Subject: Mecanum robot base for our teaching range

We make teaching robots and sell them through dealers to colleges and training centres. We now need a four-wheel mecanum base that drives ahead, drives sideways and turns on the spot. Students will bolt their own builds on top. We expect to sell about 500 a year, delivered assembled.

It must carry 10 kg and reach at least 0.5 m/s on the level. It must also climb a 15 degree ramp with that load and pass over the crest. It works indoors on dry, hard, flat floors. The bare base should weigh under 4 kg, so that one student can lift it. It has to fit our storage trays, which are 400 by 400 mm with 120 mm clear height.

The top should be at least 250 by 180 mm, with nothing on it but screw heads, and a few spare holes for M3 and M4 screws.

The rest of our range runs on 12 V, and so must this. A charge should last half an hour of ordinary lesson driving, and charging must not need anything taken off. One switch, reached from the side with a hand or a shoe, must cut all four drives. Our course software is written for an ATmega328 at 16 MHz and is loaded over USB, so please keep to that. The software needs each wheel's travel to about 1 mm.

Dealers do the repairs. They must be able to change a worn roller with ordinary hand tools.

To leave room for the dealer's margin, the base should cost us no more than 300 euros to build, assembled. At our numbers that will not carry expensive tooling.

## Design

**What 10 kg and a 15 degree ramp ask of a wheel**

I allow 3.5 kg for the base. With the load that is 13.5 kg, or 132 N: 33 N a wheel. On a rigid frame two diagonal wheels may carry everything for a moment, so each wheel and its mounting is sized for 66 N.

The ramp needs 132 × sin 15° = 34 N, or 8.6 N a wheel. At a 50 mm wheel radius that is 0.43 N m. At the crest the middle of the base sinks towards the floor by about 125 × tan 7.5° = 16 mm.

**Wheel size and stance**

The tray allows wheels up to about 110 mm. I take 100 mm. With 80 mm wheels, 120 rpm would give 0.50 m/s and no reserve, and the 45 mm bearing housings would clear the floor by only 17.5 mm. With 100 mm wheels they clear it by 27.5 mm.

A 250 mm wheelbase and a 285 mm track give 350 × 343.4 mm over the wheel bolts. The drives are fixed rigidly to the deck. Suspension would keep four wheels loaded on rough floors, but the floors are flat, and four sets of arms and springs would work against the cost aim.

**Three gear stages, in line with the wheel**

The motor is a 12 V, 17 W coreless unit giving about 16 mN m, with planetary stages of 4:1.
- Two stages give about 0.2 N m, which is too little for the ramp.
- Four stages bring the wheel down to 30 rpm, or 0.16 m/s.
- Three stages give 16 mN m × 64 × 0.7 = 0.7 N m at 120 rpm, which is 0.63 m/s. For the peak at the current limit I take 1.2 N m.

A belt would let the motor sit elsewhere, but it adds pulleys and a tensioner to each corner. In line, each motor reaches 80.5 mm inward from its mounting face. On a 200 mm deck this leaves 33 mm between the tails for the cables. A 180 mm deck would leave 13 mm.

**Keeping the wheel's weight off the gearhead**

The wheel's middle plane lies 45 mm outside the gearhead's shaft bore. Peak drive is 1.2 / 0.05 = 24 N, and rollers at 45 degrees turn it into an equal side thrust at the floor. On the bare 6 mm shaft the moment would be 66 × 45 + 24 × 50 = 4,200 N mm. Over 21.2 mm³ that is about 200 N/mm², reversing every turn.

So a turned hub runs in a double-row angular contact bearing, 15 × 24 × 7, outside the bracket. A shoulder and a snap ring hold the inner ring. The outer ring sits between the lip of a turned boss and the bracket. The motor shaft centres the boss before its screws are tightened, so bearing and gearhead do not fight each other. An M4 set screw on the shaft's flat passes the torque.

The bracket is a 50 mm length of 50 × 50 × 3 aluminium angle. At its corner the moment is 66 × 44 + 24 × 74.5 = 4,700 N mm on 75 mm³, or 63 N/mm². Across the two outer nut holes it is at most 66 × 54.5 + 24 × 76 = 5,400 N mm on 56 mm³, or 97 N/mm², against a yield of about 170 N/mm² for 6063-T6.

**A wheel without a casting**

A die-cast wheel body would need a tool for each hand. At 4,000 side plates a year, laser-cut 2 mm sheet with nine tabs bent 45 degrees costs no tool. It also puts each tab square to its roller.

Nine rollers make the pitch 40 degrees. The floor contact then runs about 22.5 mm to either side of a roller's middle, and the rollers are 46.5 mm long. Eight rollers would have to be over 50 mm long, and the wheel wider.

Three M5 bolts clamp the plates, the hub flange and aluminium sleeves, so the clamp load runs through metal. The glass-filled nylon drum holds the sleeves in place, and its rim stands 0.3 mm back. Of the pieces made for this base, only the drum and the nitrile tread are moulded, and both moulds are small.

**Rollers that must spin freely**

The wheels are handed so that the rollers on the floor form a diamond, seen from above. Driving and strafing do not depend on this, but turning does. The lever is half the track plus half the wheelbase: 142.5 + 125 = 267.5 mm. With the wheels swapped left for right the rollers would form a cross, and the lever would be only 142.5 − 125 = 17.5 mm.

With plain bores on a 5 mm axle and a friction of 0.2, each wheel would drag 0.2 × 33 × 2.5 / 9.5 = 1.7 N. One radian of turn rolls the rollers 177 mm while the wheel turns 267.5 / 50 = 5.35 rad, so the motor would need only 1.7 × 0.177 / 5.35 = 0.06 N m for this, and 1.7 × 1.41 × 0.05 = 0.12 N m when driving sideways. In a cross the wheel would turn only 0.35 rad, and the drag would take 1.7 × 0.177 / 0.35 = 0.9 N m, above the motor's rating.

Each roller has two flanged ball bearings, 5 × 9 × 3. Headed sleeves meet inside, so the M3 axle screw clamps tabs and sleeves and leaves the bearings free. They spare the motors the drag, but plain bores would be within the rating too. Whether the 72 ball bearings earn their cost is still open: their price has to be set against the wear of plain bores in a trial.

**A deck with everything hung below**

Boards on top would be easier to reach, but the customer wants that surface. The deck is 300 × 200 × 2.5 mm 5052 aluminium, laser cut and powder coated. With 98 N in the middle of the 220 mm between the inner bracket screws, the stress is 5,400 / 198 = 27 N/mm² and the sag 1.2 mm. In 1.5 mm sheet it would sag 5.5 mm. The overhung wheels also bend the deck crosswise, by up to 66 × 84.5 + 24 × 79 = 7,500 N mm at a drive's inner screws. If only the bracket's 50 mm of width took that, less two screw holes, it would be 7,500 / 41 = 183 N/mm², near the sheet's yield. It spreads wider, but how far has to be worked out and then proved in a load test. If it is not far enough, the deck must be thicker or get a stiffener across each pair of drives.

Pressed-in nuts in the brackets let all sixteen M5 screws go in from above. Loose nuts would have to be held in the 10 mm above the motors.

**Supply, boards and cables**

Ten nickel-metal hydride cells give 12 V and 1.8 Ah. Four motors at 1.4 A draw 5.6 A, and a 10 A fuse protects the pack. The ATmega328P controller drives the front motors. An expansion board stacked under it drives the rear pair.

Switch, charging socket and fuse share one bent bracket at the left. The switch button lies between the wheels. It stands 6 mm out of the deck's edge when off and 4 mm when on, which is twice its travel. A flat sole can therefore press it before meeting the deck or the switch's collar, which is level with the edge. If the button were level with the edge when on, the sole would meet the deck first. The socket sits further back, where a hand has room.

Encoder ribbons and motor leads loop between the motor tails and run through clips along the deck. None crosses a moving joint.

**Assembly and repair**

1. Press bearings and sleeves into the rollers.
2. Stack the plates, hub, drum and sleeves on loose bolts, and slip the rollers in.
3. Tighten the wheel nuts, then the axle nuts. Fit boss, bearing and snap ring.
4. Screw the motor to its bracket, slide the wheel on, tighten the boss, then the set screw.
5. Screw the four drives to the deck, then fit boards, switch bracket, battery and cables.

To change a roller, the dealer loosens the wheel bolts, undoes one axle nut and draws the screw outward.

**Check against the brief**

- Payload 10 kg, centred: to be tested. The brackets see up to 97 N/mm², but the deck's stress beside them depends on how far the wheels' bending spreads.
- Speed: met, 0.63 m/s at the motor's rating.
- Ramp: torque met, 0.43 of 0.7 N m with the load on all four wheels. The crest is met: it takes 16 mm, and the lowest parts, the motor leads, hang about 25 mm above a level floor. Grip of the lightly loaded uphill wheels is to be tested.
- Driving sideways and turning on the spot: both to be tested. With the floor rollers in a cross, I estimate that turning would take 0.4 N m a wheel at full load, and full wheel speed would mean 0.63 / 0.0175 = 36 rad/s, enough to throw a load off. The diamond's lever of 267.5 mm cuts this to 0.4 × 17.5 / 267.5 = 0.03 N m and 0.63 / 0.2675 = 2.4 rad/s.
- Mass: met by estimate, 3.5 kg before the motors' relays, which add a few grams each.
- Tray: met, 350 × 343.4 × 100 mm.
- Top: met, 300 × 200 mm with five M3 and two M4 spare holes. Bracket screw heads stand 5 mm proud and the wheels 20 mm, so a wide build needs spacers. Two M3 holes lie over the controller, which hangs 10 mm below the deck, so the manual must limit the screw length there.
- 12 V and ATmega328: met. USB and the 16 MHz clock: not shown, as the controller's circuit and its USB socket are not drawn. Both must be drawn, then tested.
- Half an hour: to be tested; it allows an average of 3.6 A. At full rating the pack lasts 19 minutes.
- Charging in place: met, as the socket on the switch bracket is wired across the pack and nothing comes off.
- Side switch: it cuts all drives, and a finger reaches it. For a shoe, the button stands 9 − 2 − 3 = 4 mm out of collar and deck edge when on, against a travel of 2 mm; its reach between the wheels is to be tested with a shoe. Safety on a ramp with the switch off is missed: there is no brake, so the base may roll away. Before release each motor needs a relay that shorts it whenever the switch is off, even while the wheels are turning, so that the base creeps instead of running away. Two things have to be worked out. The coils need a feed that turning motors cannot keep alive through the bridges' diodes, and contacts and gearheads must stand the surge when a motor is shorted at full speed. The creep is to be tested on the ramp with 10 kg, and the manual must forbid leaving the base there.
- Travel to 1 mm: 12 encoder cycles a motor turn would give 314 / 768 = 0.4 mm. Gear play is to be tested.
- Roller change with hand tools: to be tested, as the neighbouring axle nuts may need easing.
- 300 euros: not costed. Gearmotors, bearings, boards, moulds and assembly time have to be priced first. Stock angle, untooled sheet parts, a rigid frame and four like drives serve it.

Two further weak spots: nothing but the bearings' shields keeps dirt out, and the motor drivers may run near their temperature limit in a hot room. The bearing trial must show whether dust calls for sealed bearings. The drivers' heating at 1.4 A has to be calculated, and the boards given more copper or heat sinks if it is too high.

The model does not yet have the motor relays required above.

design.py (build123d, millimetres) builds the pieces and their assembly, and ends with product, the parts list, where each made piece names the folder of its shop programs. Its other words: bodies: what moves as one, the first standing still; joins: how the copies of a body hold; joints: a tree, each at 0 in the pose drawn; flexible: thin and springy; couples: gears, screws, belts and cables; rolls: how it runs on the floor; cables: drawn only; order: each copy with the way it comes from, and how far; show: about six seconds of the product at work; along: threaded on before the wire is fixed; carries: the load of its use; yearly: how many are made in a year; spec: the ratings, loads, sizes and flows of such a product; drives: what moves each axis; tools: tool points with their payload. Part 1 of 2:

FILE: design.py
"""Four-wheel mecanum robot base: a flat deck, four 12 V gearmotors and four 100 mm mecanum wheels."""
import math

from build123d import *


# ---- Chassis
WHEELBASE = 250
OVERALL_W = 343.4
WHEEL_D = 100
AXLE_Z = WHEEL_D / 2
DECK_W, DECK_L, DECK_T, DECK_R = 200, 300, 2.5, 2
DECK_TOP = 80
DECK_UNDER = DECK_TOP - DECK_T
CLEAR = {3: 3.4, 4: 4.5, 5: 5.5}  # clearance holes, ISO 273 medium
CLINCH = {3: (4.2, 6.3, 1.5), 4: (5.4, 7.9, 2), 5: (6.4, 8.7, 2)}  # self-clinching nuts: hole, body, height
FOOT_PITCH, FOOT_MARGIN = 30, 12  # four M5 at each corner
FOOT_X = DECK_W / 2 - FOOT_MARGIN - FOOT_PITCH / 2
BOARD_SCREWS = [(-85.5, 2), (-7.5, 9), (-77, -55), (-7.5, -56.5)]
SPARE_HOLES = {3.2: [(-81.5, 12), (4.5, 9), (-26.5, -12), (-81.5, -66), (4.5, -63.5)], 5: [(62, 40.5), (62, -38)]}

# ---- Motor bracket, bearing and boss
ANGLE_LEG, ANGLE_T, BRACKET_L = 50, 3, 50
MOUNT_X = DECK_W / 2 - ANGLE_T  # the face that the gearmotor is screwed to
BRACKET_RISE = DECK_UNDER - AXLE_Z
PILOT_D, PILOT_L, PILOT_RECESS = 20, 1.5, (18, 1)  # the gearhead's pilot, a ring round its output bearing
MOTOR_PITCH = 23  # four countersunk M3 on a square
CSK_D = 6.8
BEARING_ID, BEARING_OD, BEARING_W = 15, 24, 7  # double-row angular contact bearing 3802-2Z, which takes the moment of the overhung wheel
JOURNAL_D = BEARING_ID + 0.01  # m5: the inner ring turns under the load and is pressed on
SNAP_T, SNAP_W, GROOVE_D, GROOVE_W, GROOVE_LAND = 1.2, 1.5, 14.4, 1.3, 0.9  # snap ring SW 15 behind the inner ring, which takes the wheel's outward thrust
BOSS_D, BOSS_T = 45, 8
BOSS_PITCH = (14, 36)  # four M3 above and below the gearhead
EDGE = 0.4  # lead-ins and broken edges

# ---- Wheel
WHEEL_W, PLATE_T = 50, 2
BOLT_HEAD = 5
SPOT_FACE_D, SPOT_FACE_DEPTH = 10, 0.8  # under heads and nuts, so that an M5 x 55 stands two pitches out of its lock nut
BOLT_GRIP = WHEEL_W - 2 * SPOT_FACE_DEPTH
WHEEL_X = OVERALL_W / 2 - BOLT_HEAD - BOLT_GRIP / 2
BOLT_CIRCLE, BOLT_HOLE, BOLT_HOLES, BOLTS = 47.5, 5.3, 6, 3
WHEEL_BORE = 18
ROLLERS, ROLLER_ANGLE = 9, 45
ROLLER_D, ROLLER_END_D, ROLLER_L, ROLLER_EDGE = 19, 13, 46.5, 0.5  # the crown fills out the wheel's circle
ROLLER_R = (WHEEL_D - ROLLER_D) / 2
SMALL_ID, SMALL_OD, SMALL_W, SMALL_FLANGE = 5, 9, 3, (10.2, 0.6)  # flanged ball bearing MF95-2Z in each end of a roller, pressed in up to its flange
CORE_D, CORE_BORE, SMALL_EDGE = 11, SMALL_OD - 0.01, 0.3  # N7, with a lead-in at each end
COLLAR_D, COLLAR_L = 13, 12  # keys the tread to the core
SLEEVE_D, SLEEVE_BORE, SLEEVE_HEAD_D, SLEEVE_HEAD_T = SMALL_ID - 0.01, 3.2, 6.5, 0.8  # g6, a push fit in the inner ring
END_PLAY = 0.3  # of a roller between the heads of its two sleeves; the axle nut takes 0.05 of it
ENTRY_PLAY = 0.2  # of the sleeves between two tabs, until the axle nut draws these up
AXLE_SCREW_L = 60
OVER_BEARINGS = ROLLER_L + 2 * SMALL_FLANGE[1]
SLEEVE_L = (OVER_BEARINGS + END_PLAY) / 2 + SLEEVE_HEAD_T
TAB_GAP = 2 * SLEEVE_L + ENTRY_PLAY
TAB_ROOT_W, TAB_TIP_R, TAB_HOLE, RELIEF_W, TOOTH_LAND = 11, 4.2, 3.2, 2, 2
TAB_OUT = 45  # the tab's outer edge, from the axle
TAB_IN = TAB_OUT - TAB_ROOT_W
BEND_R, BEND_K = 2, 0.38
TILT = math.radians(ROLLER_ANGLE)
TAB_RISE = WHEEL_W / 2 - PLATE_T - TAB_GAP / 2 * math.cos(TILT)
SETBACK = BEND_R * math.tan(TILT / 2)
TAB_REACH = TAB_RISE / math.sin(TILT) - SETBACK  # from the end of the bend to the hole
BEND_START = TAB_GAP / 2 * math.sin(TILT) - TAB_RISE / math.tan(TILT) - SETBACK
DRUM_D, DRUM_WALL, DRUM_FILLET, DRUM_L, DRAFT = 60, 2, 0.6, WHEEL_W - 2 * PLATE_T, 0.75
RIM_GAP = 0.3  # the drum's rim stands back, so that the bolts clamp the hub's flange
HUB_D = 17
HUB_PILOT_D, HUB_FLANGE_D, HUB_FLANGE_T, HUB_SPIGOT_L = 17.8, 55, 3, 4  # inside the wheel
BEARING_Z = GROOVE_LAND + GROOVE_W  # on the hub; the bearing lies against the bracket's outer face
HUB_X = DECK_W / 2 - BEARING_Z  # where the hub begins
HUB_PILOT_Z = WHEEL_X - WHEEL_W / 2 - HUB_X
HUB_FLANGE_Z = HUB_PILOT_Z + PLATE_T
HUB_L = HUB_FLANGE_Z + HUB_FLANGE_T + HUB_SPIGOT_L
SET_SCREW_D, SET_SCREW_L, SET_SCREW_Z, SET_SCREW_ANGLE = 4, 5, BEARING_Z + 12, -30
BOLT_SLEEVE_D, BOLT_SLEEVE_WALL, BOLT_SLEEVE_L = 7, 0.9, DRUM_L - HUB_FLANGE_T
CHANNEL_W = BOLT_SLEEVE_D + 0.2

# ---- Gearmotor; depths run inward from its mounting face
SHAFT_D, SHAFT_L, SHAFT_FLAT, FLAT_L, SHAFT_PLAY = 6, 35, 2.5, 30, 0.02
GEARHEAD_W, GEARHEAD_R = 29, 3
NECK_D, NECK_L = 27, 1
RING_FROM, RING_TO, BACK_TO, FLANGE_TO, RIBS_TO, TAIL_TO, STUB_TO = 3, 22, 24.5, 26.5, 48.5, 76, 80.5
RIBBED_D, RIB_ROOT_D, RIBS, RIB_W = 29, 26, 24, 1.6
TAIL_R, STUB_D = 11.5, 4.5
SIDE_PIN_D, SIDE_PIN_Z = 2, -4.5
CAP_SEAM_AT, SEAM = 73.5, 0.6
LATCH_AT, LATCH_Z, LATCH_SIZE = 51, 2, (4.5, 3, 1.5)
BRUSH_COVER_AT, BRUSH_COVER_SIZE = 64.5, (4.5, 5, 13)
GUSSET_L, LUG_D, LUG_L, LUGS = 10, 5, 12.5, [(-62, TAIL_R), (-73.5, -TAIL_R)]
RING_BORE, PLANET_D, PLANET_L, CARRIER_T, STAGE_L, GEAR_GAP = 22, 7.2, 3.8, 1.8, 5.9, 0.3  # pitch cylinders
STAGE_RATIO = 4  # three stages give 64:1
CAN_D, CAN_L, CAN_WALL, CAN_END, ROTOR_SHAFT_D = 20, 42, 1.2, 3, 3
MAGNET_D, MAGNET_TO, AIR_GAP, WINDING_T = 14, 32, 0.4, 1
DISC_AT, DISC_D, DISC_T, FORK_SIZE = 70, 18, 1, (5, 6, 5.5)  # encoder disc and its light barrier
ENCODER_FROM, ENCODER_W, ENCODER_L, PCB_T = 59, 17, 38, 1.6
ENCODER_PLUG_AT, ENCODER_SOCKET_Y, ENCODER_PIN_Y = 70, 12, 13.5
POST_AT, POST_Y, POST_D, POST_TOP, INSERT_D, INSERT_L = 53, -15.5, 6, 2, 4.5, 4

# ---- Electrics under the deck
STANDOFF_L, STACK_L = 10, 11
CONTROLLER_AT, CONTROLLER_SIZE = (-46, -23), (90, 80)
EXPANSION_AT, EXPANSION_SIZE = (-38, -22.5), (70, 53)
STACK_PITCH = (62, 45)
BOARD_HOLE, BOARD_R, POWER_PIN_HOLE = 3.2, 2, 1.7
CONTROLLER_Z = DECK_UNDER - STANDOFF_L  # both boards hang with their parts downward
EXPANSION_Z = CONTROLLER_Z - PCB_T - STACK_L
HEADER_PINS, HEADER_PITCH, HEADER_H = 12, 2.54, 8.5
HEADER_KEY = 4  # this pin is left out and its hole plugged, so the expansion board goes on one way only
JST = {"PH": (9.9, 4.5, 6, 8, 2), "XH": (7.4, 5.8, 7, 9.8, 2.5), "VH": (7.9, 8.5, 10.9, 16.5, 3.96)}  # length, width, height, mated height, pitch
SOCKET_WALL, SOCKET_FLOOR, PLUG_TIGHT = 0.6, 1.5, 0.04
ENCODER_SOCKETS = [(-62, -57), (-22, -57), (-58, -1), (-20, -1)]
MOTOR_SOCKETS = [(-49, -57), (-36, -57), (-45, -1), (-33, -1)]
POWER_SOCKET = (-68, 10.5)
STRAP_AT, BATTERY_SIZE = (57.5, 0), (52, 73, 29.5)  # ten of the largest AA cells in two rows, sleeved
BATTERY_AT = (STRAP_AT[0], sum(y for _, y in SPARE_HOLES[5]) / 2)  # midway between the two spare holes, so that each takes a screw and nut
STOP_SHIFT = BATTERY_AT[1] - STRAP_AT[1]
BATTERY_PLAY = 1.2
PAD_SIZE, PAD_SQUEEZED = (44, 60, 3), 2
STRAP_T, STRAP_W, STRAP_PITCH, STRAP_L = 1.2, 30, 68, 80
STRAP_INSIDE, STRAP_DEPTH = BATTERY_SIZE[0] + BATTERY_PLAY, BATTERY_SIZE[2] + PAD_SQUEEZED
STOP_INSIDE, STOP_W, STOP_H = BATTERY_SIZE[1] + BATTERY_PLAY, 20, 14
PANEL_AT, PANEL_SCREW_PITCH = (-41, 61.5), 51
PANEL_T, PANEL_L, PANEL_H, PANEL_FRONT, PANEL_BACK, PANEL_CORNER = 2, 70, 31, 21, 8, 6
PANEL_DROP, PANEL_PITCH = 18, 23
PANEL_HOLES = {-PANEL_PITCH: 16.2, 0: 12.2, PANEL_PITCH: 12.2}  # 16 mm switch, GX12 socket, 5 x 20 fuse holder
PANEL_TAILS, TAG_PITCH, TAG_SIZE = (28, 22, 32), 5, (2.8, 0.8, 5)
BUTTON_L, BUTTON_TRAVEL = 9, 2
TONGUE_FRONT = PANEL_AT[0] + DECK_W / 2 + 3 * BUTTON_TRAVEL - BUTTON_L  # when on, the button still stands out of the deck's edge by twice its travel, for a flat hand or a shoe
TONGUE_W, PANEL_SLIT = PANEL_L - 2 * PANEL_PITCH, 2
PANEL_FRONTS = (TONGUE_FRONT, PANEL_FRONT, PANEL_FRONT)  # socket and fuse stay back, where the rear wheel leaves room for a hand
PTC_SIZE, PTC_PITCH, PTC_LEAD_D, PTC_BACK = (3, 9, 15), 5, 0.8, 37
PACK_PLUG_AT, PACK_PLUG_SIZE, PACK_PLUG_PITCH, PACK_POLE = (45, 56), (22, 13, 8), 6, 5
CLIPS, CLIP_SIZE, CLIP_WALL = [(0, -92), (0, 92), (0, 42)], (26, 10, 7), 1.2
LANE_Z = DECK_UNDER - CLIP_SIZE[2] / 2

# Each corner: side (x), end (y), hand of its wheel, and how far its first roller is turned up from the front.
# The upper rollers form a cross and those on the floor a diamond. That gives a lever of 267 mm for turning on the spot, which takes 0.03 N m a wheel
# under the full payload and a floor friction of 0.4; with the wheels swapped left for right the lever would be 17 mm. Driving and strafing are the same either way.
CORNERS = {"front left": (-1, -1, -1, -3), "front right": (1, -1, 1, -18.5), "rear left": (-1, 1, 1, 34), "rear right": (1, 1, -1, -6)}

UP = (Align.CENTER, Align.CENTER, Align.MIN)
DOWN = (Align.CENTER, Align.CENTER, Align.MAX)


def grid(dx, dy, at=(0, 0)):
    return [(at[0] + i * dx / 2, at[1] + j * dy / 2) for i in (-1, 1) for j in (-1, 1)]


def half_section(*points):
    """A face in the XZ plane through (radius, z) points, to be revolved about Z."""
    with BuildSketch(Plane.XZ) as section:
        with BuildLine():
            Polyline(*points, close=True)
        make_face()
    return section.sketch


def on_board(board_at, point):
    """A place under the deck in the coordinates of a board that hangs there face down."""
    return (board_at[0] - point[0], point[1] - board_at[1])


FOOT_SCREWS = [p for side, end, _, _ in CORNERS.values() for p in grid(FOOT_PITCH, FOOT_PITCH, (side * FOOT_X, end * WHEELBASE / 2))]
STRAP_SCREWS = [(STRAP_AT[0] + i * STRAP_PITCH / 2, STRAP_AT[1]) for i in (-1, 1)]
PANEL_SCREWS = [(PANEL_AT[0], PANEL_AT[1] + i * PANEL_SCREW_PITCH / 2) for i in (-1, 1)]
STACK_SCREWS = grid(*STACK_PITCH, EXPANSION_AT)
HEADERS = [(EXPANSION_AT[0] + i * STACK_PITCH[0] / 2, EXPANSION_AT[1]) for i in (-1, 1)]
HEADER_CONTACTS = [(0, ((HEADER_PINS + 1) / 2 - pin) * HEADER_PITCH) for pin in range(1, HEADER_PINS + 1) if pin != HEADER_KEY]
BRACKET_FOOT_HOLES = grid(FOOT_PITCH, FOOT_PITCH, (FOOT_X - MOUNT_X, 0))


# ================================================================ made pieces

def make_deck():
    with BuildPart() as deck:
        with BuildSketch():
            RectangleRounded(DECK_W, DECK_L, DECK_R)
            for d, places in [(CLEAR[5], FOOT_SCREWS), (CLEAR[4], PANEL_SCREWS), (CLEAR[3], BOARD_SCREWS + STRAP_SCREWS), *SPARE_HOLES.items()]:
                with Locations(*places):
                    Circle(d / 2, mode=Mode.SUBTRACT)
        extrude(amount=DECK_T)
    return deck.part


def make_motor_bracket():
    """A length of 50 x 50 x 3 angle. Origin on the axle, in the face that the gearmotor bears on; +x is outward."""
    top, outer = BRACKET_RISE, Plane.YZ.offset(ANGLE_T)
    with BuildPart() as bracket:
        with BuildSketch(Plane.XZ):
            with Locations((ANGLE_T, top)):
                Rectangle(ANGLE_LEG, ANGLE_T, align=(Align.MAX, Align.MAX))
                Rectangle(ANGLE_T, ANGLE_LEG, align=(Align.MAX, Align.MAX))
        extrude(amount=BRACKET_L / 2, both=True)
        with Locations(outer):
            Hole(PILOT_D / 2, ANGLE_T)
            with GridLocations(MOTOR_PITCH, MOTOR_PITCH, 2, 2):
                CounterSinkHole(CLEAR[3] / 2, CSK_D / 2, ANGLE_T, 90)
            with GridLocations(*BOSS_PITCH, 2, 2):
                Hole(CLEAR[3] / 2, ANGLE_T)
        with Locations(*[(x, y, top) for x, y in BRACKET_FOOT_HOLES]):
            Hole(CLINCH[5][0] / 2, ANGLE_T)
        chamfer([e for e in bracket.edges().filter_by(GeomType.CIRCLE) if abs(e.radius - PILOT_D / 2) < 0.01], EDGE)
    return bracket.part


BOSS_OUTSIDE = [(BOSS_D / 2 - EDGE, 0), (BOSS_D / 2, EDGE), (BOSS_D / 2, BOSS_T - EDGE), (BOSS_D / 2 - EDGE, BOSS_T)]
BOSS_INSIDE = [(BEARING_OD / 2 + EDGE, 0), (BEARING_OD / 2, EDGE), (BEARING_OD / 2, BEARING_W), (PILOT_D / 2, BEARING_W), (PILOT_D / 2, BOSS_T)]


def make_bearing_boss():
    """Its lip and the bracket shut the bearing's outer ring in between them.
    The motor's shaft, in the hub's bore, is its pilot: its screws have 0.2 of play a side and are tightened with the wheel on, so the two cannot bind."""
    with BuildPart() as boss:
        revolve(half_section(*BOSS_OUTSIDE, *reversed(BOSS_INSIDE)), Axis.Z)
        with GridLocations(*reversed(BOSS_PITCH), 2, 2):
            Hole(3 / 2)  # tapped M3
    return boss.part


HUB_FRONT = [(JOURNAL_D / 2 - SMALL_EDGE, 0), (JOURNAL_D / 2, SMALL_EDGE), (JOURNAL_D / 2, BEARING_Z + BEARING_W), (HUB_D / 2, BEARING_Z + BEARING_W), (HUB_D / 2, HUB_PILOT_Z - EDGE),
             (HUB_PILOT_D / 2, HUB_PILOT_Z), (HUB_PILOT_D / 2, HUB_FLANGE_Z), (HUB_FLANGE_D / 2 - EDGE, HUB_FLANGE_Z), (HUB_FLANGE_D / 2, HUB_FLANGE_Z + EDGE)]
HUB_BACK = [(HUB_FLANGE_D / 2, HUB_L - HUB_SPIGOT_L - EDGE), (HUB_FLANGE_D / 2 - EDGE, HUB_L - HUB_SPIGOT_L), (HUB_PILOT_D / 2, HUB_L - HUB_SPIGOT_L),
            (HUB_PILOT_D / 2, HUB_L - EDGE), (HUB_PILOT_D / 2 - EDGE, HUB_L)]


def make_hub():
    """Snap ring groove, journal for the 3802 bearing, shank, pilot for the side plate, flange, and spigot for the drum; bore 6 H7."""
    with BuildPart() as hub:
        revolve(half_section(*HUB_FRONT, *HUB_BACK, (SHAFT_D / 2, HUB_L), (SHAFT_D / 2, EDGE), (SHAFT_D / 2 + EDGE, 0)), Axis.Z)
        revolve(half_section((GROOVE_D / 2, GROOVE_LAND), (HUB_D / 2, GROOVE_LAND), (HUB_D / 2, BEARING_Z), (GROOVE_D / 2, BEARING_Z)), Axis.Z, mode=Mode.SUBTRACT)
        with BuildSketch(Plane.XY.offset(HUB_FLANGE_Z)):  # notches that the wheel bolts drive in
            with PolarLocations((BOLT_CIRCLE + HUB_FLANGE_D) / 4 + BOLT_HOLE / 2, BOLTS):
                SlotCenterToCenter((HUB_FLANGE_D - BOLT_CIRCLE) / 2 + BOLT_HOLE, BOLT_HOLE)
        extrude(amount=HUB_FLANGE_T, mode=Mode.SUBTRACT)
        with BuildSketch(Plane.YZ.rotated((0, 0, SET_SCREW_ANGLE))):
            with Locations((0, SET_SCREW_Z)):
                Circle(SET_SCREW_D / 2)  # tapped M4
        extrude(amount=HUB_D, mode=Mode.SUBTRACT)
    return hub.part


def plate_web():
    """The flat part of a side plate: nine saw teeth, each ending where its tab's bend begins, with a relief under the bend."""
    relief = TAB_IN - RELIEF_W
    land = Vector(TAB_OUT, TOOTH_LAND - BEND_START).rotate(Axis.Z, -360 / ROLLERS)
    with BuildSketch() as web:
        with PolarLocations(0, ROLLERS):
            Polygon((0, 0), land, (relief, -BEND_START - TAB_ROOT_W), (relief, -BEND_START), (TAB_OUT, -BEND_START), (TAB_OUT, TOOTH_LAND - BEND_START), align=None)
        with PolarLocations(0, ROLLERS):
            with Locations((relief + RELIEF_W / 2, -BEND_START)):
                SlotOverall(2 * RELIEF_W, RELIEF_W, rotation=90, mode=Mode.SUBTRACT)
        Circle(WHEEL_BORE / 2, mode=Mode.SUBTRACT)
        with PolarLocations(BOLT_CIRCLE / 2, BOLT_HOLES):
            Circle(BOLT_HOLE / 2, mode=Mode.SUBTRACT)
    return web.sketch


def tab_blank():
    """A tab from the end of its bend (y = 0) to its round tip."""
    eye = Vector(ROLLER_R, -TAB_REACH)

    def tangent_point(x, turn):
        to_root = Vector(x, 0) - eye
        return eye + to_root.normalized().rotate(Axis.Z, turn * math.degrees(math.acos(TAB_TIP_R / to_root.length))) * TAB_TIP_R

    inner, outer = tangent_point(TAB_IN, 1), tangent_point(TAB_OUT, -1)
    with BuildSketch() as tab:
        with BuildLine():
            Polyline(outer, (TAB_OUT, 0), (TAB_IN, 0), inner)
            ThreePointArc(inner, eye + Vector(0, -TAB_TIP_R), outer)
        make_face()
        with Locations(eye):
            Circle(TAB_HOLE / 2, mode=Mode.SUBTRACT)
    return tab.sketch


def make_right_hand_plate():
    """Outer face on z = 0; the nine tabs rise toward the middle of the wheel, square to their rollers."""
    bend_axis = Axis((0, -BEND_START, PLATE_T + BEND_R), (-1, 0, 0))
    blank = (Pos(0, -BEND_START) * tab_blank()).rotate(bend_axis, ROLLER_ANGLE)
    with BuildPart() as tab:
        with BuildSketch(Plane.XZ.offset(BEND_START)):
            with Locations((TAB_IN, 0)):
                Rectangle(TAB_ROOT_W, PLATE_T, align=(Align.MIN, Align.MIN))
        revolve(axis=bend_axis, revolution_arc=ROLLER_ANGLE)
        extrude(blank, PLATE_T, dir=(0, math.sin(TILT), math.cos(TILT)))
    with BuildPart() as plate:
        extrude(plate_web(), PLATE_T)
        with PolarLocations(0, ROLLERS):
            add(tab.part)
        with PolarLocations(BOLT_CIRCLE / 2, BOLTS):
            Cylinder(SPOT_FACE_D / 2, SPOT_FACE_DEPTH, align=UP, mode=Mode.SUBTRACT)
    return plate.part


def make_left_hand_plate():
    with BuildPart() as plate:
        add(make_right_hand_plate())
        mirror(about=Plane.XZ, mode=Mode.REPLACE)
    return plate.part


def make_spacer_drum():
    """Shell, centre tube and six bolt channels of one wall on a middle web."""
    mid = DRUM_L / 2
    slim, inside = mid * math.tan(math.radians(DRAFT)), DRUM_D / 2 - DRUM_WALL - 0.2

    def channels(width):
        with BuildSketch(mode=Mode.PRIVATE) as sketch:
            with PolarLocations(BOLT_CIRCLE / 2, BOLT_HOLES):
                Circle(width / 2)
                Rectangle(width, width, align=(Align.MIN, Align.CENTER))
        return sketch.sketch

    walls, bores = channels(CHANNEL_W + 2 * DRUM_WALL), channels(CHANNEL_W)
    with BuildSketch() as pocket:
        Circle(inside)
        add(walls, mode=Mode.SUBTRACT)
        fillet([v for v in pocket.vertices() if math.hypot(v.X, v.Y) > inside - 0.01], DRUM_FILLET * 2)
    with BuildSketch() as holes:
        Circle(inside)
        add(bores, mode=Mode.INTERSECT)
        fillet([v for v in holes.vertices() if math.hypot(v.X, v.Y) > inside - 0.01 and abs(v.Y) > 0.01], DRUM_FILLET * 2)
    with BuildPart() as room:  # what the mould's core takes out above the web
        extrude(Pos(0, 0, DRUM_WALL / 2) * pocket.sketch, mid, taper=-DRAFT)
        Cone(WHEEL_BORE / 2 + DRUM_WALL, WHEEL_BORE / 2 + DRUM_WALL - slim, mid + DRUM_WALL, align=UP, mode=Mode.SUBTRACT)
        fillet(room.faces().sort_by(Axis.Z)[0].edges(), DRUM_FILLET)
    with BuildPart() as drum:
        revolve(half_section((DRUM_D / 2 - slim, RIM_GAP), (DRUM_D / 2, mid), (DRUM_D / 2 - slim, DRUM_L), (WHEEL_BORE / 2, DRUM_L), (WHEEL_BORE / 2 - slim, mid),
                             (WHEEL_BORE / 2, HUB_FLANGE_T), (inside + slim + 0.05, HUB_FLANGE_T), (inside + slim + 0.1, RIM_GAP)), Axis.Z)
        with Locations(Pos(0, 0, mid), Pos(0, 0, mid) * Rot(180, 0, 0)):
            add(room.part, mode=Mode.SUBTRACT)
        extrude(Pos(0, 0, mid) * holes.sketch, mid, both=True, taper=-DRAFT, mode=Mode.SUBTRACT)
    return drum.part


CORE_HALF = [(CORE_D / 2, ROLLER_L / 2), (CORE_D / 2, COLLAR_L / 2), (COLLAR_D / 2 - EDGE, COLLAR_L / 2), (COLLAR_D / 2, COLLAR_L / 2 - EDGE)]
CORE_OUTSIDE = CORE_HALF + [(r, -z) for r, z in reversed(CORE_HALF)]


def make_roller_tread():
    half = ROLLER_L / 2
    with BuildPart() as tread:
        with BuildSketch(Plane.XZ) as section:
            with BuildLine():
                Polyline((ROLLER_END_D / 2, half), *CORE_OUTSIDE, (ROLLER_END_D / 2, -half))
                ThreePointArc((ROLLER_END_D / 2, -half), (ROLLER_D / 2, 0), (ROLLER_END_D / 2, half))
            make_face()
            fillet(section.vertices().group_by(Axis.X)[-1], ROLLER_EDGE)
        revolve(axis=Axis.Z)
    return tread.part


def tube(outside, bore, length, align=Align.CENTER):
    with BuildPart() as piece:
        Cylinder(outside / 2, length, align=align)
        Hole(bore / 2)
    return piece.part


def make_roller_core():
    """The bearings' flanges stop on its ends and take the roller's thrust; the tread is bonded to it and keyed on its collar."""
    with BuildPart() as core:
        revolve(half_section(*CORE_OUTSIDE, (CORE_BORE / 2, -ROLLER_L / 2), (CORE_BORE / 2, ROLLER_L / 2)), Axis.Z)
        chamfer([e for e in core.edges().filter_by(GeomType.CIRCLE) if abs(e.radius - CORE_BORE / 2) < 0.001], SMALL_EDGE)
    return core.part


SLEEVE_OUTSIDE = [(SLEEVE_D / 2 - SMALL_EDGE, 0), (SLEEVE_D / 2, SMALL_EDGE), (SLEEVE_D / 2, SLEEVE_L - SLEEVE_HEAD_T), (SLEEVE_HEAD_D / 2, SLEEVE_L - SLEEVE_HEAD_T),
                  (SLEEVE_HEAD_D / 2, SLEEVE_L - EDGE), (SLEEVE_HEAD_D / 2 - EDGE, SLEEVE_L)]


def make_axle_sleeve():
    """One goes through each bearing, and the two meet at z = 0: the axle screw clamps tabs and sleeves, never the bearings. The head leads the roller in between the tabs."""
    with BuildPart() as sleeve:
        revolve(half_section(*SLEEVE_OUTSIDE, (SLEEVE_BORE / 2, SLEEVE_L), (SLEEVE_BORE / 2, 0)), Axis.Z)
    return sleeve.part


def make_bolt_sleeve():
    """Stands in a channel of the drum between the hub's flange and the outer plate, so that a wheel bolt clamps only metal."""
    return tube(BOLT_SLEEVE_D, BOLT_SLEEVE_D - 2 * BOLT_SLEEVE_WALL, BOLT_SLEEVE_L, DOWN)


def make_battery_strap():
    """A hat section whose feet lie against the deck at z = 0, with a stop bent up at each end of the pack."""
    leg, t = STRAP_INSIDE / 2, STRAP_T
    with BuildPart() as strap:
        with BuildSketch(Plane.XZ) as section:
            with BuildLine():
                Polyline((0, -STRAP_DEPTH), (leg, -STRAP_DEPTH), (leg, 0), (STRAP_L / 2, 0), (STRAP_L / 2, -t), (leg + t, -t), (leg + t, -STRAP_DEPTH - t), (0, -STRAP_DEPTH - t), close=True)
            make_face()
            for x, z, radius in ((leg, -STRAP_DEPTH, t), (leg + t, -t, t), (leg, 0, 2 * t), (leg + t, -STRAP_DEPTH - t, 2 * t)):
                fillet(section.vertices().sort_by_distance((x, z, 0))[0], radius)
            mirror(about=Plane.YZ)
        extrude(amount=STRAP_W / 2, both=True)
        fillet([e for e in strap.edges().filter_by(Axis.Z) if abs(e.center().X) > STRAP_L / 2 - 0.01], DECK_R)
        with GridLocations(STRAP_PITCH, 0, 2, 1):
            Hole(CLINCH[3][0] / 2, t)
        with BuildSketch(Plane.YZ) as stops:
            with Locations((STOP_SHIFT, -STRAP_DEPTH - t)):
                Rectangle(STOP_INSIDE + 2 * t, STOP_H + t, align=(Align.CENTER, Align.MIN))
            fillet(stops.vertices().group_by(Axis.Y)[0], 2 * t)
            with Locations((STOP_SHIFT, -STRAP_DEPTH)):
                RectangleRounded(STOP_INSIDE, 2 * STOP_H, t, align=(Align.CENTER, Align.MIN), mode=Mode.SUBTRACT)
        extrude(amount=STOP_W / 2, both=True)
        fillet([e for e in strap.edges().filter_by(Axis.Y) if abs(e.center().Z + STRAP_DEPTH - STOP_H) < 0.01], DECK_R)
    return strap.part


def make_battery_pad():
    """Self-adhesive foam that the strap squeezes by a third."""
    with BuildPart() as pad:
        with BuildSketch():
            RectangleRounded(*PAD_SIZE[:2], DECK_R)
        extrude(amount=PAD_SIZE[2])
    return pad.part


PANEL_ARMS = [(TONGUE_FRONT, -PANEL_L / 2, TONGUE_W), (PANEL_FRONT, TONGUE_W + PANEL_SLIT - PANEL_L / 2, PANEL_L - TONGUE_W - PANEL_SLIT)]  # front, first y, width
SLIT_END = (2 * PANEL_T + PANEL_SLIT - PANEL_FRONT, TONGUE_W + (PANEL_SLIT - PANEL_L) / 2)


def make_switch_bracket():
    """Its foot lies against the deck at z = 0, with the screws on x = 0."""
    t = PANEL_T
    with BuildPart() as bracket:
        for front, y, width in PANEL_ARMS:
            with BuildSketch(Plane.XZ.offset(-y)) as section:
                with BuildLine():
                    Polyline((PANEL_BACK, 0), (-front, 0), (-front, -PANEL_H), (t - front, -PANEL_H), (t - front, -t), (PANEL_BACK, -t), close=True)
                make_face()
                for x, z, radius in ((t - front, -t, t), (-front, 0, 2 * t)):
                    fillet(section.vertices().sort_by_distance((x, z, 0))[0], radius)
            extrude(amount=-width)
        with Locations(SLIT_END):
            Box(PANEL_BACK - SLIT_END[0], PANEL_SLIT, t, align=(Align.MIN, Align.CENTER, Align.MAX))
            Hole(PANEL_SLIT / 2, t)
        fillet(bracket.edges().filter_by(Axis.X).group_by(Axis.Z)[0], PANEL_CORNER)
        fillet(bracket.edges().filter_by(Axis.Z).group_by(Axis.X)[-1], DECK_R)
        with GridLocations(0, PANEL_SCREW_PITCH, 1, 2):
            Hole(CLINCH[4][0] / 2, t)
        for front, (y, d) in zip(PANEL_FRONTS, PANEL_HOLES.items()):
            with Locations(Plane.YZ.offset(t - front) * Pos(y, -PANEL_DROP)):
                Hole(d / 2, t)
    return bracket.part


CONTROLLER_HOLES = [on_board(CONTROLLER_AT, p) for p in BOARD_SCREWS + STACK_SCREWS]
EXPANSION_HOLES = [on_board(EXPANSION_AT, p) for p in STACK_SCREWS]


def bare_board(size, holes, power_pins=()):
    with BuildPart() as board:
        with BuildSketch():
            RectangleRounded(*size, BOARD_R)
            with Locations(*holes):
                Circle(BOARD_HOLE / 2, mode=Mode.SUBTRACT)
            for place in power_pins:
                with Locations(place):
                    with GridLocations(JST["VH"][4], 0, 2, 1):
                        Circle(POWER_PIN_HOLE / 2, mode=Mode.SUBTRACT)
        extrude(amount=PCB_T)
    return board.part


def make_controller_board():
    """ATmega328P, USB behind a TVS array, 5 V regulator and the two front motor bridges."""
    return bare_board(CONTROLLER_SIZE, CONTROLLER_HOLES, [on_board(CONTROLLER_AT, POWER_SOCKET)])


def make_expansion_board():
    """The two rear motor bridges, RS485, and servo and sensor pins."""
    return bare_board(EXPANSION_SIZE, EXPANSION_HOLES)


# ================================================================ the bought gearmotor
# Its fixed parts lie along x, with the mounting face on x = 0 and the shaft toward +x; its turning parts and the motor's stator lie along z.

def inward(depth):
    return Plane.YZ.offset(-depth)


def make_gearhead_front():
    with BuildPart() as front:
        with BuildSketch(inward(NECK_L)):
            RectangleRounded(GEARHEAD_W, GEARHEAD_W, GEARHEAD_R)
        extrude(amount=NECK_L - RING_FROM)
        with BuildSketch(inward(NECK_L)):
            Circle(NECK_D / 2)
            with GridLocations(MOTOR_PITCH, MOTOR_PITCH, 2, 2):
                Circle(GEARHEAD_R - EDGE)
        extrude(amount=NECK_L)
        with Locations(Plane.YZ * Pos(0, SIDE_PIN_Z)):
            with GridLocations(GEARHEAD_W - SIDE_PIN_D / 2, 0, 2, 1):
                Cylinder(SIDE_PIN_D / 2, RING_FROM, align=DOWN)
        with Locations(Plane.YZ):
            Cylinder(PILOT_D / 2 - SHAFT_PLAY, PILOT_L, align=UP)
        with Locations(Plane.YZ.offset(PILOT_L)):
            CounterBoreHole(SHAFT_D / 2 + SHAFT_PLAY, PILOT_RECESS[0] / 2, PILOT_RECESS[1])
        with Locations(Plane.YZ):
            with GridLocations(MOTOR_PITCH, MOTOR_PITCH, 2, 2):
                Hole(3 / 2)
    return front.part


def make_gearhead_ring():
    with BuildPart() as ring:
        with BuildSketch(inward(RING_FROM)):
            RectangleRounded(GEARHEAD_W, GEARHEAD_W, GEARHEAD_R)
            Circle(RING_BORE / 2, mode=Mode.SUBTRACT)
            with GridLocations(MOTOR_PITCH, MOTOR_PITCH, 2, 2):
                Circle(CLEAR[3] / 2, mode=Mode.SUBTRACT)
        extrude(amount=RING_FROM - RING_TO)
    return ring.part


def make_gearhead_back():
    with BuildPart() as back:
        with BuildSketch(inward(RING_TO)):
            RectangleRounded(GEARHEAD_W, GEARHEAD_W, GEARHEAD_R)
            Circle(PLANET_D / 2, mode=Mode.SUBTRACT)
        extrude(amount=RING_TO - BACK_TO)
    return back.part


def make_motor_housing():
    """Square flange with corner gussets, ribbed sleeve, and the tail with its latch, brush cover and end cap, which covers the encoder and carries its board."""
    corner = (GEARHEAD_W - 2 * GEARHEAD_R) / math.sqrt(2) + GEARHEAD_R - EDGE
    with BuildPart() as housing:
        with BuildSketch(inward(BACK_TO)):
            RectangleRounded(GEARHEAD_W, GEARHEAD_W, GEARHEAD_R)
        extrude(amount=BACK_TO - FLANGE_TO)
        with BuildSketch(inward(FLANGE_TO)):
            Circle(RIB_ROOT_D / 2)
            with PolarLocations(RIB_ROOT_D / 2, RIBS):
                Rectangle(RIBBED_D - RIB_ROOT_D - EDGE / 4, RIB_W)
        extrude(amount=FLANGE_TO - RIBS_TO)
        for angle in (45, 135, 225, 315):
            with BuildSketch(Plane.XY.rotated((angle, 0, 0))):
                Polygon((-FLANGE_TO, TAIL_R), (-FLANGE_TO, corner), (-FLANGE_TO - GUSSET_L / 2, corner - RIB_W), (-FLANGE_TO - GUSSET_L, RIBBED_D / 2 - EDGE),
                        (-FLANGE_TO - GUSSET_L, TAIL_R), align=None)
            extrude(amount=RIB_W / 2, both=True)
        for start, end, r in ((RIBS_TO, CAP_SEAM_AT, TAIL_R), (CAP_SEAM_AT, CAP_SEAM_AT + SEAM, TAIL_R - SEAM), (CAP_SEAM_AT + SEAM, TAIL_TO, TAIL_R)):
            with BuildSketch(inward(start)):
                Circle(r)
                Rectangle(2 * r, TAIL_R, align=(Align.CENTER, Align.MAX))
            extrude(amount=start - end)
        with Locations((-LATCH_AT, TAIL_R, LATCH_Z)):
            Box(*LATCH_SIZE)
        with Locations((-BRUSH_COVER_AT, -TAIL_R, -TAIL_R)):
            Box(*BRUSH_COVER_SIZE, align=UP)
        floor = Plane.XY.offset(-TAIL_R)
        with BuildSketch(floor):  # lugs for the encoder board
            with Locations(*LUGS):
                SlotOverall(LUG_L, LUG_D, rotation=90)
        extrude(amount=LUG_D)
        with BuildSketch(floor):  # mounting post
            with Locations((-POST_AT, POST_Y)):
                Circle(POST_D / 2)
                Rectangle(POST_D / 2, -POST_Y / 2, align=(Align.CENTER, Align.MIN))
        extrude(amount=TAIL_R + POST_TOP)
        with Locations((-POST_AT, POST_Y, POST_TOP)):
            Hole(INSERT_D / 2, INSERT_L)
        with Locations(inward(BACK_TO)):
            CounterBoreHole(STUB_D / 2 + GEAR_GAP, CAN_D / 2, TAIL_TO - BACK_TO - 1.5, TAIL_TO)
        with Locations((-DISC_AT, 0, -TAIL_R)):
            Box(FORK_SIZE[0] + GEAR_GAP, FORK_SIZE[1] + GEAR_GAP, FORK_SIZE[2], align=UP, mode=Mode.SUBTRACT)
    return housing.part


def make_post_insert():
    return tube(INSERT_D, 2, INSERT_L, DOWN)


def make_motor_stator():
    """Steel can with the magnet standing free inside the rotor's winding."""
    bore, can = ROTOR_SHAFT_D / 2 + SHAFT_PLAY, CAN_D / 2
    with BuildPart() as stator:
        revolve(half_section((bore, 0), (can, 0), (can, -CAN_L), (bore, -CAN_L), (bore, CAN_END - CAN_L), (can - CAN_WALL, CAN_END - CAN_L), (can - CAN_WALL, -CAN_END),
                             (MAGNET_D / 2, -CAN_END), (MAGNET_D / 2, -MAGNET_TO), (bore, -MAGNET_TO)), Axis.Z)
    return stator.part


def make_motor_rotor():
    """Sun pinion, shaft, bell winding, commutator, encoder disc and tail stub; z = 0 is the front of the can."""
    winding, bell_floor, disc = MAGNET_D + 2 * (AIR_GAP + WINDING_T), -MAGNET_TO - 1, BACK_TO - DISC_AT
    with BuildPart() as rotor:
        with Locations((0, 0, BACK_TO - RING_TO + 2 * GEAR_GAP)):
            Cylinder(PLANET_D / 2 - GEAR_GAP / 2, PLANET_L, align=UP)
            Cylinder(ROTOR_SHAFT_D / 2, DISC_AT - RING_TO + 2 * GEAR_GAP, align=DOWN)
        revolve(half_section((0, bell_floor), (winding / 2 - WINDING_T, bell_floor), (winding / 2 - WINDING_T, -CAN_END - 1), (winding / 2, -CAN_END - 1),
                             (winding / 2, bell_floor - 2), (ROTOR_SHAFT_D, bell_floor - 2), (ROTOR_SHAFT_D, CAN_END + AIR_GAP - CAN_L), (0, CAN_END + AIR_GAP - CAN_L)), Axis.Z)
        with Locations((0, 0, disc)):
            Cylinder(DISC_D / 2, DISC_T)
            Cylinder(STUB_D / 2, STUB_TO - DISC_AT, align=DOWN)
        chamfer(rotor.faces().sort_by(Axis.Z)[0].edges(), EDGE)
    return rotor.part


def carrier():
    """A carrier disc under z = 0 with its three planets."""
    with BuildPart() as stage:
        Cylinder(RING_BORE / 2 - 0.05, CARRIER_T, align=DOWN)
        with Locations((0, 0, -CARRIER_T)):
            with PolarLocations(PLANET_D, 3):
                Cylinder(PLANET_D / 2, PLANET_L, align=DOWN)
    return stage.part


def make_planet_stage():
    with BuildPart() as stage:
        add(carrier())
        Cylinder(PLANET_D / 2 - GEAR_GAP / 2, PLANET_L, align=UP)
    return stage.part


def make_output_shaft():
    with BuildPart() as shaft:
        with Locations((0, 0, -RING_FROM - GEAR_GAP)):
            add(carrier())
            Cylinder((SHAFT_D - SHAFT_PLAY) / 2, SHAFT_L + RING_FROM + GEAR_GAP, align=UP)
        chamfer(shaft.edges().sort_by(Axis.Z)[-1], EDGE)
        with Locations((SHAFT_FLAT, 0, SHAFT_L)):
            Box(SHAFT_D, SHAFT_D, FLAT_L, align=(Align.MIN, Align.CENTER, Align.MAX), mode=Mode.SUBTRACT)
    return shaft.part


def make_encoder_board():
    with BuildPart() as board:
        with Locations((-ENCODER_FROM, 0, -TAIL_R)):
            Box(ENCODER_W, ENCODER_L, PCB_T, align=(Align.MAX, Align.CENTER, Align.MAX))
        with Locations((-ENCODER_PLUG_AT, ENCODER_PIN_Y, -TAIL_R)):
            with GridLocations(JST["PH"][4], 0, 4, 1):
                Hole(0.5, PCB_T)
    return board.part


def make_encoder_fork():
    """The two-phase light barrier that straddles the disc."""
    with BuildPart() as fork:
        Box(*FORK_SIZE, align=UP)
        with Locations((0, 0, TAIL_R - DISC_D / 2 - AIR_GAP)):
            Box(DISC_T + 2 * AIR_GAP, *FORK_SIZE[1:], align=UP, mode=Mode.SUBTRACT)
    return fork.part


def socket(kind):
    """A JST header standing on z = 0, with the slot that keys its plug."""
    length, width, height = JST[kind][:3]
    with BuildPart() as housing:
        Box(length, width, height, align=UP)
        with Locations((0, 0, SOCKET_FLOOR)):
            Box(length - 2 * SOCKET_WALL, width - 2 * SOCKET_WALL, height, align=UP, mode=Mode.SUBTRACT)
            Box(2.2, width, height, align=(Align.CENTER, Align.MAX, Align.MIN), mode=Mode.SUBTRACT)
    return housing.part


def plug(kind):
    """Its plug, in the socket's coordinates."""
    length, width, height, mated, _ = JST[kind]
    with BuildPart() as housing:
        with Locations((0, 0, SOCKET_FLOOR)):
            Box(length - 2 * SOCKET_WALL + PLUG_TIGHT, width - 2 * SOCKET_WALL + PLUG_TIGHT, mated - SOCKET_FLOOR, align=UP)
            Box(2, width / 2, mated - SOCKET_FLOOR, align=(Align.CENTER, Align.MAX, Align.MIN))
        with Locations((0, 0, mated)):
            Box(length, width, 1, align=DOWN)
    return housing.part


def make_encoder_header():
    """Side-entry JST PH header; its four pins are soldered through the encoder board."""
    with BuildPart() as header:
        add(socket("PH"))
        with Locations(Plane.XZ.offset(JST["PH"][1] / 2) * Pos(0, ENCODER_PIN_Y - ENCODER_SOCKET_Y)):
            with GridLocations(JST["PH"][4], 0, 4, 1):
                Cylinder(0.5, PCB_T + 1, align=UP)
    return header.part


# ================================================================ other bought parts

def hex_prism(flats, height):
    """A nut's body on z = 0, with its corners chamfered."""
    corner = flats / math.sqrt(3)
    drop = 0.7 * (corner - flats / 2)
    with BuildPart() as body:
        with BuildSketch():
            RegularPolygon(corner, 6)
        extrude(amount=height)
        revolve(half_section((0, 0), (flats / 2 - 0.02, 0), (corner + 0.02, drop), (corner + 0.02, height - drop), (flats / 2 - 0.02, height), (0, height)), Axis.Z, mode=Mode.INTERSECT)
    return body.part


def nut(d, flats, height, collar=0):
    with BuildPart() as piece:
        add(hex_prism(flats, height))
        if collar:
            revolve(half_section((0, height), (0.47 * flats, height), (0.47 * flats, height + collar - 0.5), (0.4 * flats, height + collar), (0, height + collar)), Axis.Z)
        Hole(d / 2)
    return piece.part


def shank(d, length):
    return [(0, -length), (0.38 * d, -length), (d / 2, 0.12 * d - length)]


def hex_socket(top, flats, depth):
    with BuildPart() as recess:
        with BuildSketch(Plane.XY.offset(top)):
            RegularPolygon(flats / 2, 6, major_radius=False)
        extrude(amount=-depth)
    return recess.part


def cap_screw(d, length):
    """ISO 4762."""
    head, key = {3: (5.5, 2.5), 5: (8.5, 4)}[d]
    with BuildPart() as screw:
        revolve(half_section(*shank(d, length), (d / 2, 0), (head / 2, 0), (head / 2, 0.9 * d), (head / 2 - 0.08 * d, d), (0, d)), Axis.Z)
        add(hex_socket(d, key, 0.55 * d), mode=Mode.SUBTRACT)
    return screw.part


def pan_screw(d, length):
    """ISO 7045."""
    head, height = {3: (5.6, 2.4), 4: (8, 3.1)}[d]
    with BuildPart() as screw:
        revolve(half_section(*shank(d, length), (d / 2, 0), (head / 2, 0), (head / 2, height), (0, height)), Axis.Z)
        fillet(screw.edges().filter_by(GeomType.CIRCLE).sort_by(Axis.Z)[-1], 0.55 * height)
        with Locations((0, 0, height)):
            Box(0.5 * head, 0.22 * d, 0.6 * height, align=DOWN, mode=Mode.SUBTRACT)
            Box(0.22 * d, 0.5 * head, 0.6 * height, align=DOWN, mode=Mode.SUBTRACT)
    return screw.part


def make_motor_screw():
    """ISO 10642 M3 x 6."""
    with BuildPart() as screw:
        revolve(half_section(*shank(3, 6), (1.5, -1.86), (3.36, 0), (0, 0)), Axis.Z)
        add(hex_socket(0, 2, 1.3), mode=Mode.SUBTRACT)
    return screw.part


def make_set_screw():
    """ISO 4026."""
    with BuildPart() as screw:
        revolve(half_section(*shank(SET_SCREW_D, SET_SCREW_L), (SET_SCREW_D / 2, 0), (0, 0)), Axis.Z)
        add(hex_socket(0, 2, 2), mode=Mode.SUBTRACT)
    return screw.part


def clinch_nut(d):
    hole, body, height = CLINCH[d]
    with BuildPart() as piece:
        Cylinder(body / 2, height, align=UP)
        Cylinder(hole / 2, 0.9, align=DOWN)
        Hole(d / 2)
    return piece.part


def inner_land(bore, outside):
    return bore + 0.4 * (outside - bore)


def raceway(bore, outside, width, play=0):
    """(radius, z) points across the inner ring's land and the groove that its balls run in."""
    land, depth, mid = inner_land(bore, outside) / 2 + play, (outside - bore) / 12, width / 2
    return [(land, mid - 2 * depth), (land - depth, mid - depth), (land - depth, mid + depth), (land, mid + 2 * depth)]


def bearing_inner(bore, outside, width):
    land = inner_land(bore, outside) / 2
    with BuildPart() as ring:
        revolve(half_section((bore / 2, 0), (land, 0), *raceway(bore, outside, width), (land, width), (bore / 2, width)), Axis.Z)
    return ring.part


def bearing_outer(bore, outside, width, flange=None):
    """The outer ring as one piece with balls and shields, which lie back from its faces."""
    inside, land, back, r = inner_land(bore, outside) / 2 + SHAFT_PLAY, (outside - 0.2 * (outside - bore)) / 2, 0.3, outside / 2
    rim = [(r, width - flange[1]), (flange[0] / 2, width - flange[1]), (flange[0] / 2, width)] if flange else [(r, width - back / 2), (r - back / 2, width)]
    with BuildPart() as ring:
        revolve(half_section((inside, back), (land, back), (land, 0), (r - back / 2, 0), (r, back / 2), *rim, (land, width), (land, width - back), (inside, width - back),
                             *reversed(raceway(bore, outside, width, SHAFT_PLAY))), Axis.Z)
    return ring.part


def make_snap_ring():
    """Open ring without lugs, as it sits in its groove."""
    with BuildPart() as ring:
        Cylinder(GROOVE_D / 2 + SNAP_W, SNAP_T, align=DOWN)
        Hole(GROOVE_D / 2)
        Box(GROOVE_D, SNAP_W, SNAP_T, align=(Align.MIN, Align.CENTER, Align.MAX), mode=Mode.SUBTRACT)
    return ring.part


def make_stack_socket():
    with BuildPart() as strip:
        Box(HEADER_PITCH, HEADER_PINS * HEADER_PITCH, HEADER_H, align=UP)
        with Locations((0, 0, HEADER_H)):
            with Locations(*HEADER_CONTACTS):
                Hole(0.4, 6.5)
    return strip.part


def make_stack_pins():
    with BuildPart() as strip:
        Box(HEADER_PITCH, HEADER_PINS * HEADER_PITCH, STACK_L - HEADER_H, align=DOWN)
        with Locations(*HEADER_CONTACTS):
            Cylinder(0.4, STACK_L - HEADER_H + 6, align=DOWN)
    return strip.part


def make_battery():
    with BuildPart() as pack:
        with BuildSketch(Plane.YZ):
            RectangleRounded(*BATTERY_SIZE[1:], 7)
        extrude(amount=BATTERY_SIZE[0] / 2, both=True)
        fillet(pack.faces().filter_by(Axis.X).edges(), 1)
    return pack.part


def pack_nose(across):
    """The square and the round pole that key the battery connector."""
    with BuildPart() as nose:
        with BuildSketch(Plane.YZ):
            with Locations((PACK_PLUG_PITCH / 2, 0)):
                Rectangle(across, across)
            with Locations((-PACK_PLUG_PITCH / 2, 0)):
                Circle(across / 2)
        extrude(amount=-10)
    return nose.part


def make_battery_plug():
    with BuildPart() as housing:
        Box(PACK_PLUG_SIZE[0] - 8, PACK_PLUG_SIZE[1], PACK_PLUG_SIZE[2] - 1, align=(Align.MIN, Align.CENTER, Align.CENTER))
        add(pack_nose(PACK_POLE + PLUG_TIGHT))
    return housing.part


def make_battery_socket():
    with BuildPart() as housing:
        Box(*PACK_PLUG_SIZE, align=(Align.MAX, Align.CENTER, Align.CENTER))
        add(pack_nose(PACK_POLE), mode=Mode.SUBTRACT)
    return housing.part


def panel_part(thread, collar_d, collar_h, tail, mouth_d, mouth_depth):
    """A part for a panel hole: collar above z = 0, thread and body below, two solder tags at the end."""
    with BuildPart() as piece:
        revolve(half_section((0, 5 - tail), (thread / 2 - 1, 5 - tail), (thread / 2 - 1, -10), (thread / 2, -9), (thread / 2, 0), (collar_d / 2, 0),
                             (collar_d / 2, collar_h - EDGE), (collar_d / 2 - EDGE, collar_h), (0, collar_h)), Axis.Z)
        with Locations((0, 0, -tail)):
            with GridLocations(0, TAG_PITCH, 1, 2):
                Box(*TAG_SIZE, align=UP)
        with Locations((0, 0, collar_h)):
            Hole(mouth_d / 2, mouth_depth)
    return piece.part


def make_switch_body():
    return panel_part(16, 18, 3, PANEL_TAILS[0], 12, 3 + BUTTON_TRAVEL)


def make_switch_button():
    with BuildPart() as button:
        Cylinder(5.95, BUTTON_L, align=UP)
        fillet(button.edges().sort_by(Axis.Z)[-1], 1)
    return button.part


def make_charge_socket():
    """Its contacts are always live from the pack, so they are female and lie back in the insulator."""
    with BuildPart() as jack:
        add(panel_part(12, 15, 5, PANEL_TAILS[1], 9, 1))
        with Locations((0, 0, 4)):
            with GridLocations(0, TAG_PITCH, 1, 2):
                Hole(0.6, 7)
    return jack.part


def make_fuse_holder():
    return panel_part(12, 14.5, 8, PANEL_TAILS[2], 4, 1)


def make_charge_fuse():
    """A radial resettable fuse midway between charge socket and fuse holder, with a sleeved lead bent out to lie along a tag of each."""
    reach = (PANEL_PITCH - TAG_PITCH - TAG_SIZE[1] - PTC_LEAD_D) / 2
    with BuildPart() as fuse:
        with Locations((0, 0, -PTC_BACK)):
            Box(*PTC_SIZE, align=DOWN)
        fillet(fuse.edges(), 1)
        for side, tail in zip((-1, 1), PANEL_TAILS[1:]):
            tip = (0, side * reach, TAG_SIZE[2] - tail - EDGE)
            with BuildLine() as lead:
                FilletPolyline(tip, (0, side * reach, -tail - 2), (0, side * PTC_PITCH / 2, -tail - 2), (0, side * PTC_PITCH / 2, -PTC_BACK - 2), radius=1.5)
            with BuildSketch(Plane(tip)):
                Circle(PTC_LEAD_D / 2)
            sweep(path=lead.line)
    return fuse.part

def make_cable_clip():
    length, width, height = CLIP_SIZE
    with BuildPart() as clip:
        with BuildSketch(Plane.XZ):
            RectangleRounded(length, height, CLIP_WALL)
            Rectangle(length - 2 * CLIP_WALL, height - 2 * CLIP_WALL, mode=Mode.SUBTRACT)
            with Locations((length / 2, -1)):
                Rectangle(4 * CLIP_WALL, 1, mode=Mode.SUBTRACT)
        extrude(amount=width / 2, both=True)
    return clip.part


# ================================================================ places

OUTWARD = Rot(0, 90, 0)  # a drive's z along its axle
FLIP = Rot(180, 0, 0)
FACE_DOWN = Rot(0, 180, 0)

DRIVES = [Pos(side * MOUNT_X, end * WHEELBASE / 2, AXLE_Z) * Rot(0, 0, 90 - 90 * side) for side, end, _, _ in CORNERS.values()]
AXLES = [drive * OUTWARD * Rot(0, 0, -side * (90 + phase)) for drive, (side, _, _, phase) in zip(DRIVES, CORNERS.values())]
WHEELS = [axle * Pos(0, 0, WHEEL_X - MOUNT_X) for axle in AXLES]
HUBS = [axle * Pos(0, 0, HUB_X - MOUNT_X) for axle in AXLES]
BEARINGS = [hub * Pos(0, 0, BEARING_Z) for hub in HUBS]
HANDS = [hand for _, _, hand, _ in CORNERS.values()]
PLATES = {h: [wheel * turn * Pos(0, 0, -WHEEL_W / 2) for wheel, hand in zip(WHEELS, HANDS) if hand == h for turn in (Rot(), FLIP)] for h in (1, -1)}
BOLT_PLACES = [wheel * Rot(0, 0, k * 360 / BOLTS) * Pos(BOLT_CIRCLE / 2, 0, 0) for wheel in WHEELS for k in range(BOLTS)]
ROLLER_PLACES = [wheel * Rot(0, 0, k * 360 / ROLLERS) * Pos(ROLLER_R, 0, 0) * Rot(-hand * ROLLER_ANGLE, 0, 0) for wheel, hand in zip(WHEELS, HANDS) for k in range(ROLLERS)]
ROLLER_ENDS = [place * turn for place in ROLLER_PLACES for turn in (Rot(), FLIP)]
SET_SCREWS = [hub * Rot(0, 0, SET_SCREW_ANGLE) * Pos(SHAFT_FLAT + SET_SCREW_L, 0, SET_SCREW_Z) * OUTWARD for hub in HUBS]
MOTOR_HEADERS = [drive * Pos(-ENCODER_PLUG_AT, ENCODER_SOCKET_Y, -TAIL_R - PCB_T - JST["PH"][1] / 2) * Rot(-90, 0, 0) for drive in DRIVES]
BOARD_FACES = [CONTROLLER_Z - PCB_T] * 2 + [EXPANSION_Z - PCB_T] * 2  # the front pair plug into the controller, the rear pair into the expansion board
ENCODER_PORTS = [Pos(x, y, z) * FACE_DOWN for (x, y), z in zip(ENCODER_SOCKETS, BOARD_FACES)]
MOTOR_PORTS = [Pos(x, y, z) * FACE_DOWN for (x, y), z in zip(MOTOR_SOCKETS, BOARD_FACES)]
POWER_PORT = Pos(*POWER_SOCKET, BOARD_FACES[0]) * FACE_DOWN
SWITCH_PLACE, CHARGE_PLACE, FUSE_PLACE = [Pos(PANEL_AT[0] - front, PANEL_AT[1] + y, DECK_UNDER - PANEL_DROP) * Rot(0, -90, 0) for front, y in zip(PANEL_FRONTS, PANEL_HOLES)]
BEHIND_PANEL = Pos(0, 0, -PANEL_T) * FLIP
PACK_PLUG_PLACE = Pos(*PACK_PLUG_AT, DECK_UNDER - PACK_PLUG_SIZE[2] / 2)
BATTERY_Z = DECK_UNDER - PAD_SQUEEZED - BATTERY_SIZE[2] / 2

if __name__ == "__main__":
    bracket, boss, hub, drum = make_motor_bracket(), make_bearing_boss(), make_hub(), make_spacer_drum()
    right_plate, left_plate = make_right_hand_plate(), make_left_hand_plate()
    tread, core, sleeve, bolt_sleeve, snap_ring = make_roller_tread(), make_roller_core(), make_axle_sleeve(), make_bolt_sleeve(), make_snap_ring()
    gear_front, gear_ring, gear_back, housing = make_gearhead_front(), make_gearhead_ring(), make_gearhead_back(), make_motor_housing()
    stator, rotor, stage, output = make_motor_stator(), make_motor_rotor(), make_planet_stage(), make_output_shaft()
    encoder, fork, encoder_header, insert = make_encoder_board(), make_encoder_fork(), make_encoder_header(), make_post_insert()
    inner_ring, outer_ring = bearing_inner(BEARING_ID, BEARING_OD, BEARING_W), bearing_outer(BEARING_ID, BEARING_OD, BEARING_W)
    small_inner, small_outer = bearing_inner(SMALL_ID, SMALL_OD, SMALL_W), bearing_outer(SMALL_ID, SMALL_OD, SMALL_W, SMALL_FLANGE)
    deck_screw, wheel_bolt, boss_screw, motor_screw, set_screw = cap_screw(5, 10), cap_screw(5, 55), cap_screw(3, 8), make_motor_screw(), make_set_screw()
    axle_screw, small_screw, panel_screw = pan_screw(3, AXLE_SCREW_L), pan_screw(3, 6), pan_screw(4, 8)
    wheel_nut, axle_nut, panel_nut = nut(5, 8, 3.2, 1.8), nut(3, 5.5, 2.4, 1.6), nut(12, 15, 2.5)
    bracket_nut, strap_nut, foot_nut = clinch_nut(5), clinch_nut(3), clinch_nut(4)
    standoff, stack_post, stack_socket, stack_pins = nut(3, 5, STANDOFF_L), nut(3, 5, STACK_L), make_stack_socket(), make_stack_pins()
    ph_socket, ph_plug, xh_socket, xh_plug, clip = socket("PH"), plug("PH"), socket("XH"), plug("XH"), make_cable_clip()

    assembly = Compound(children=[
        Pos(0, 0, DECK_UNDER) * make_deck(),  # Deck-1
        *[drive * bracket for drive in DRIVES],  # Motor bracket
        *[Pos(x, y, DECK_UNDER - ANGLE_T) * FLIP * bracket_nut for x, y in FOOT_SCREWS],  # Bracket nut
        *[Pos(x, y, DECK_TOP) * deck_screw for x, y in FOOT_SCREWS],  # Deck screw
        *[drive * Pos(ANGLE_T, 0, 0) * OUTWARD * boss for drive in DRIVES],  # Bearing boss
        *[drive * Pos(0, y, z) * OUTWARD * FLIP * boss_screw for drive in DRIVES for y, z in grid(*BOSS_PITCH)],  # Boss screw
        *[drive * Pos(ANGLE_T, y, z) * OUTWARD * motor_screw for drive in DRIVES for y, z in grid(MOTOR_PITCH, MOTOR_PITCH)],  # Motor screw
        *[place * outer_ring for place in BEARINGS],  # Bearing outer ring
        *[place * inner_ring for place in BEARINGS],  # Bearing inner ring
        *[place * snap_ring for place in BEARINGS],  # Snap ring
        *[drive * gear_front for drive in DRIVES],  # Gearhead front
        *[drive * gear_ring for drive in DRIVES],  # Gearhead ring
        *[drive * gear_back for drive in DRIVES],  # Gearhead back
        *[drive * housing for drive in DRIVES],  # Motor housing
        *[drive * Pos(-POST_AT, POST_Y, POST_TOP) * insert for drive in DRIVES],  # Post insert
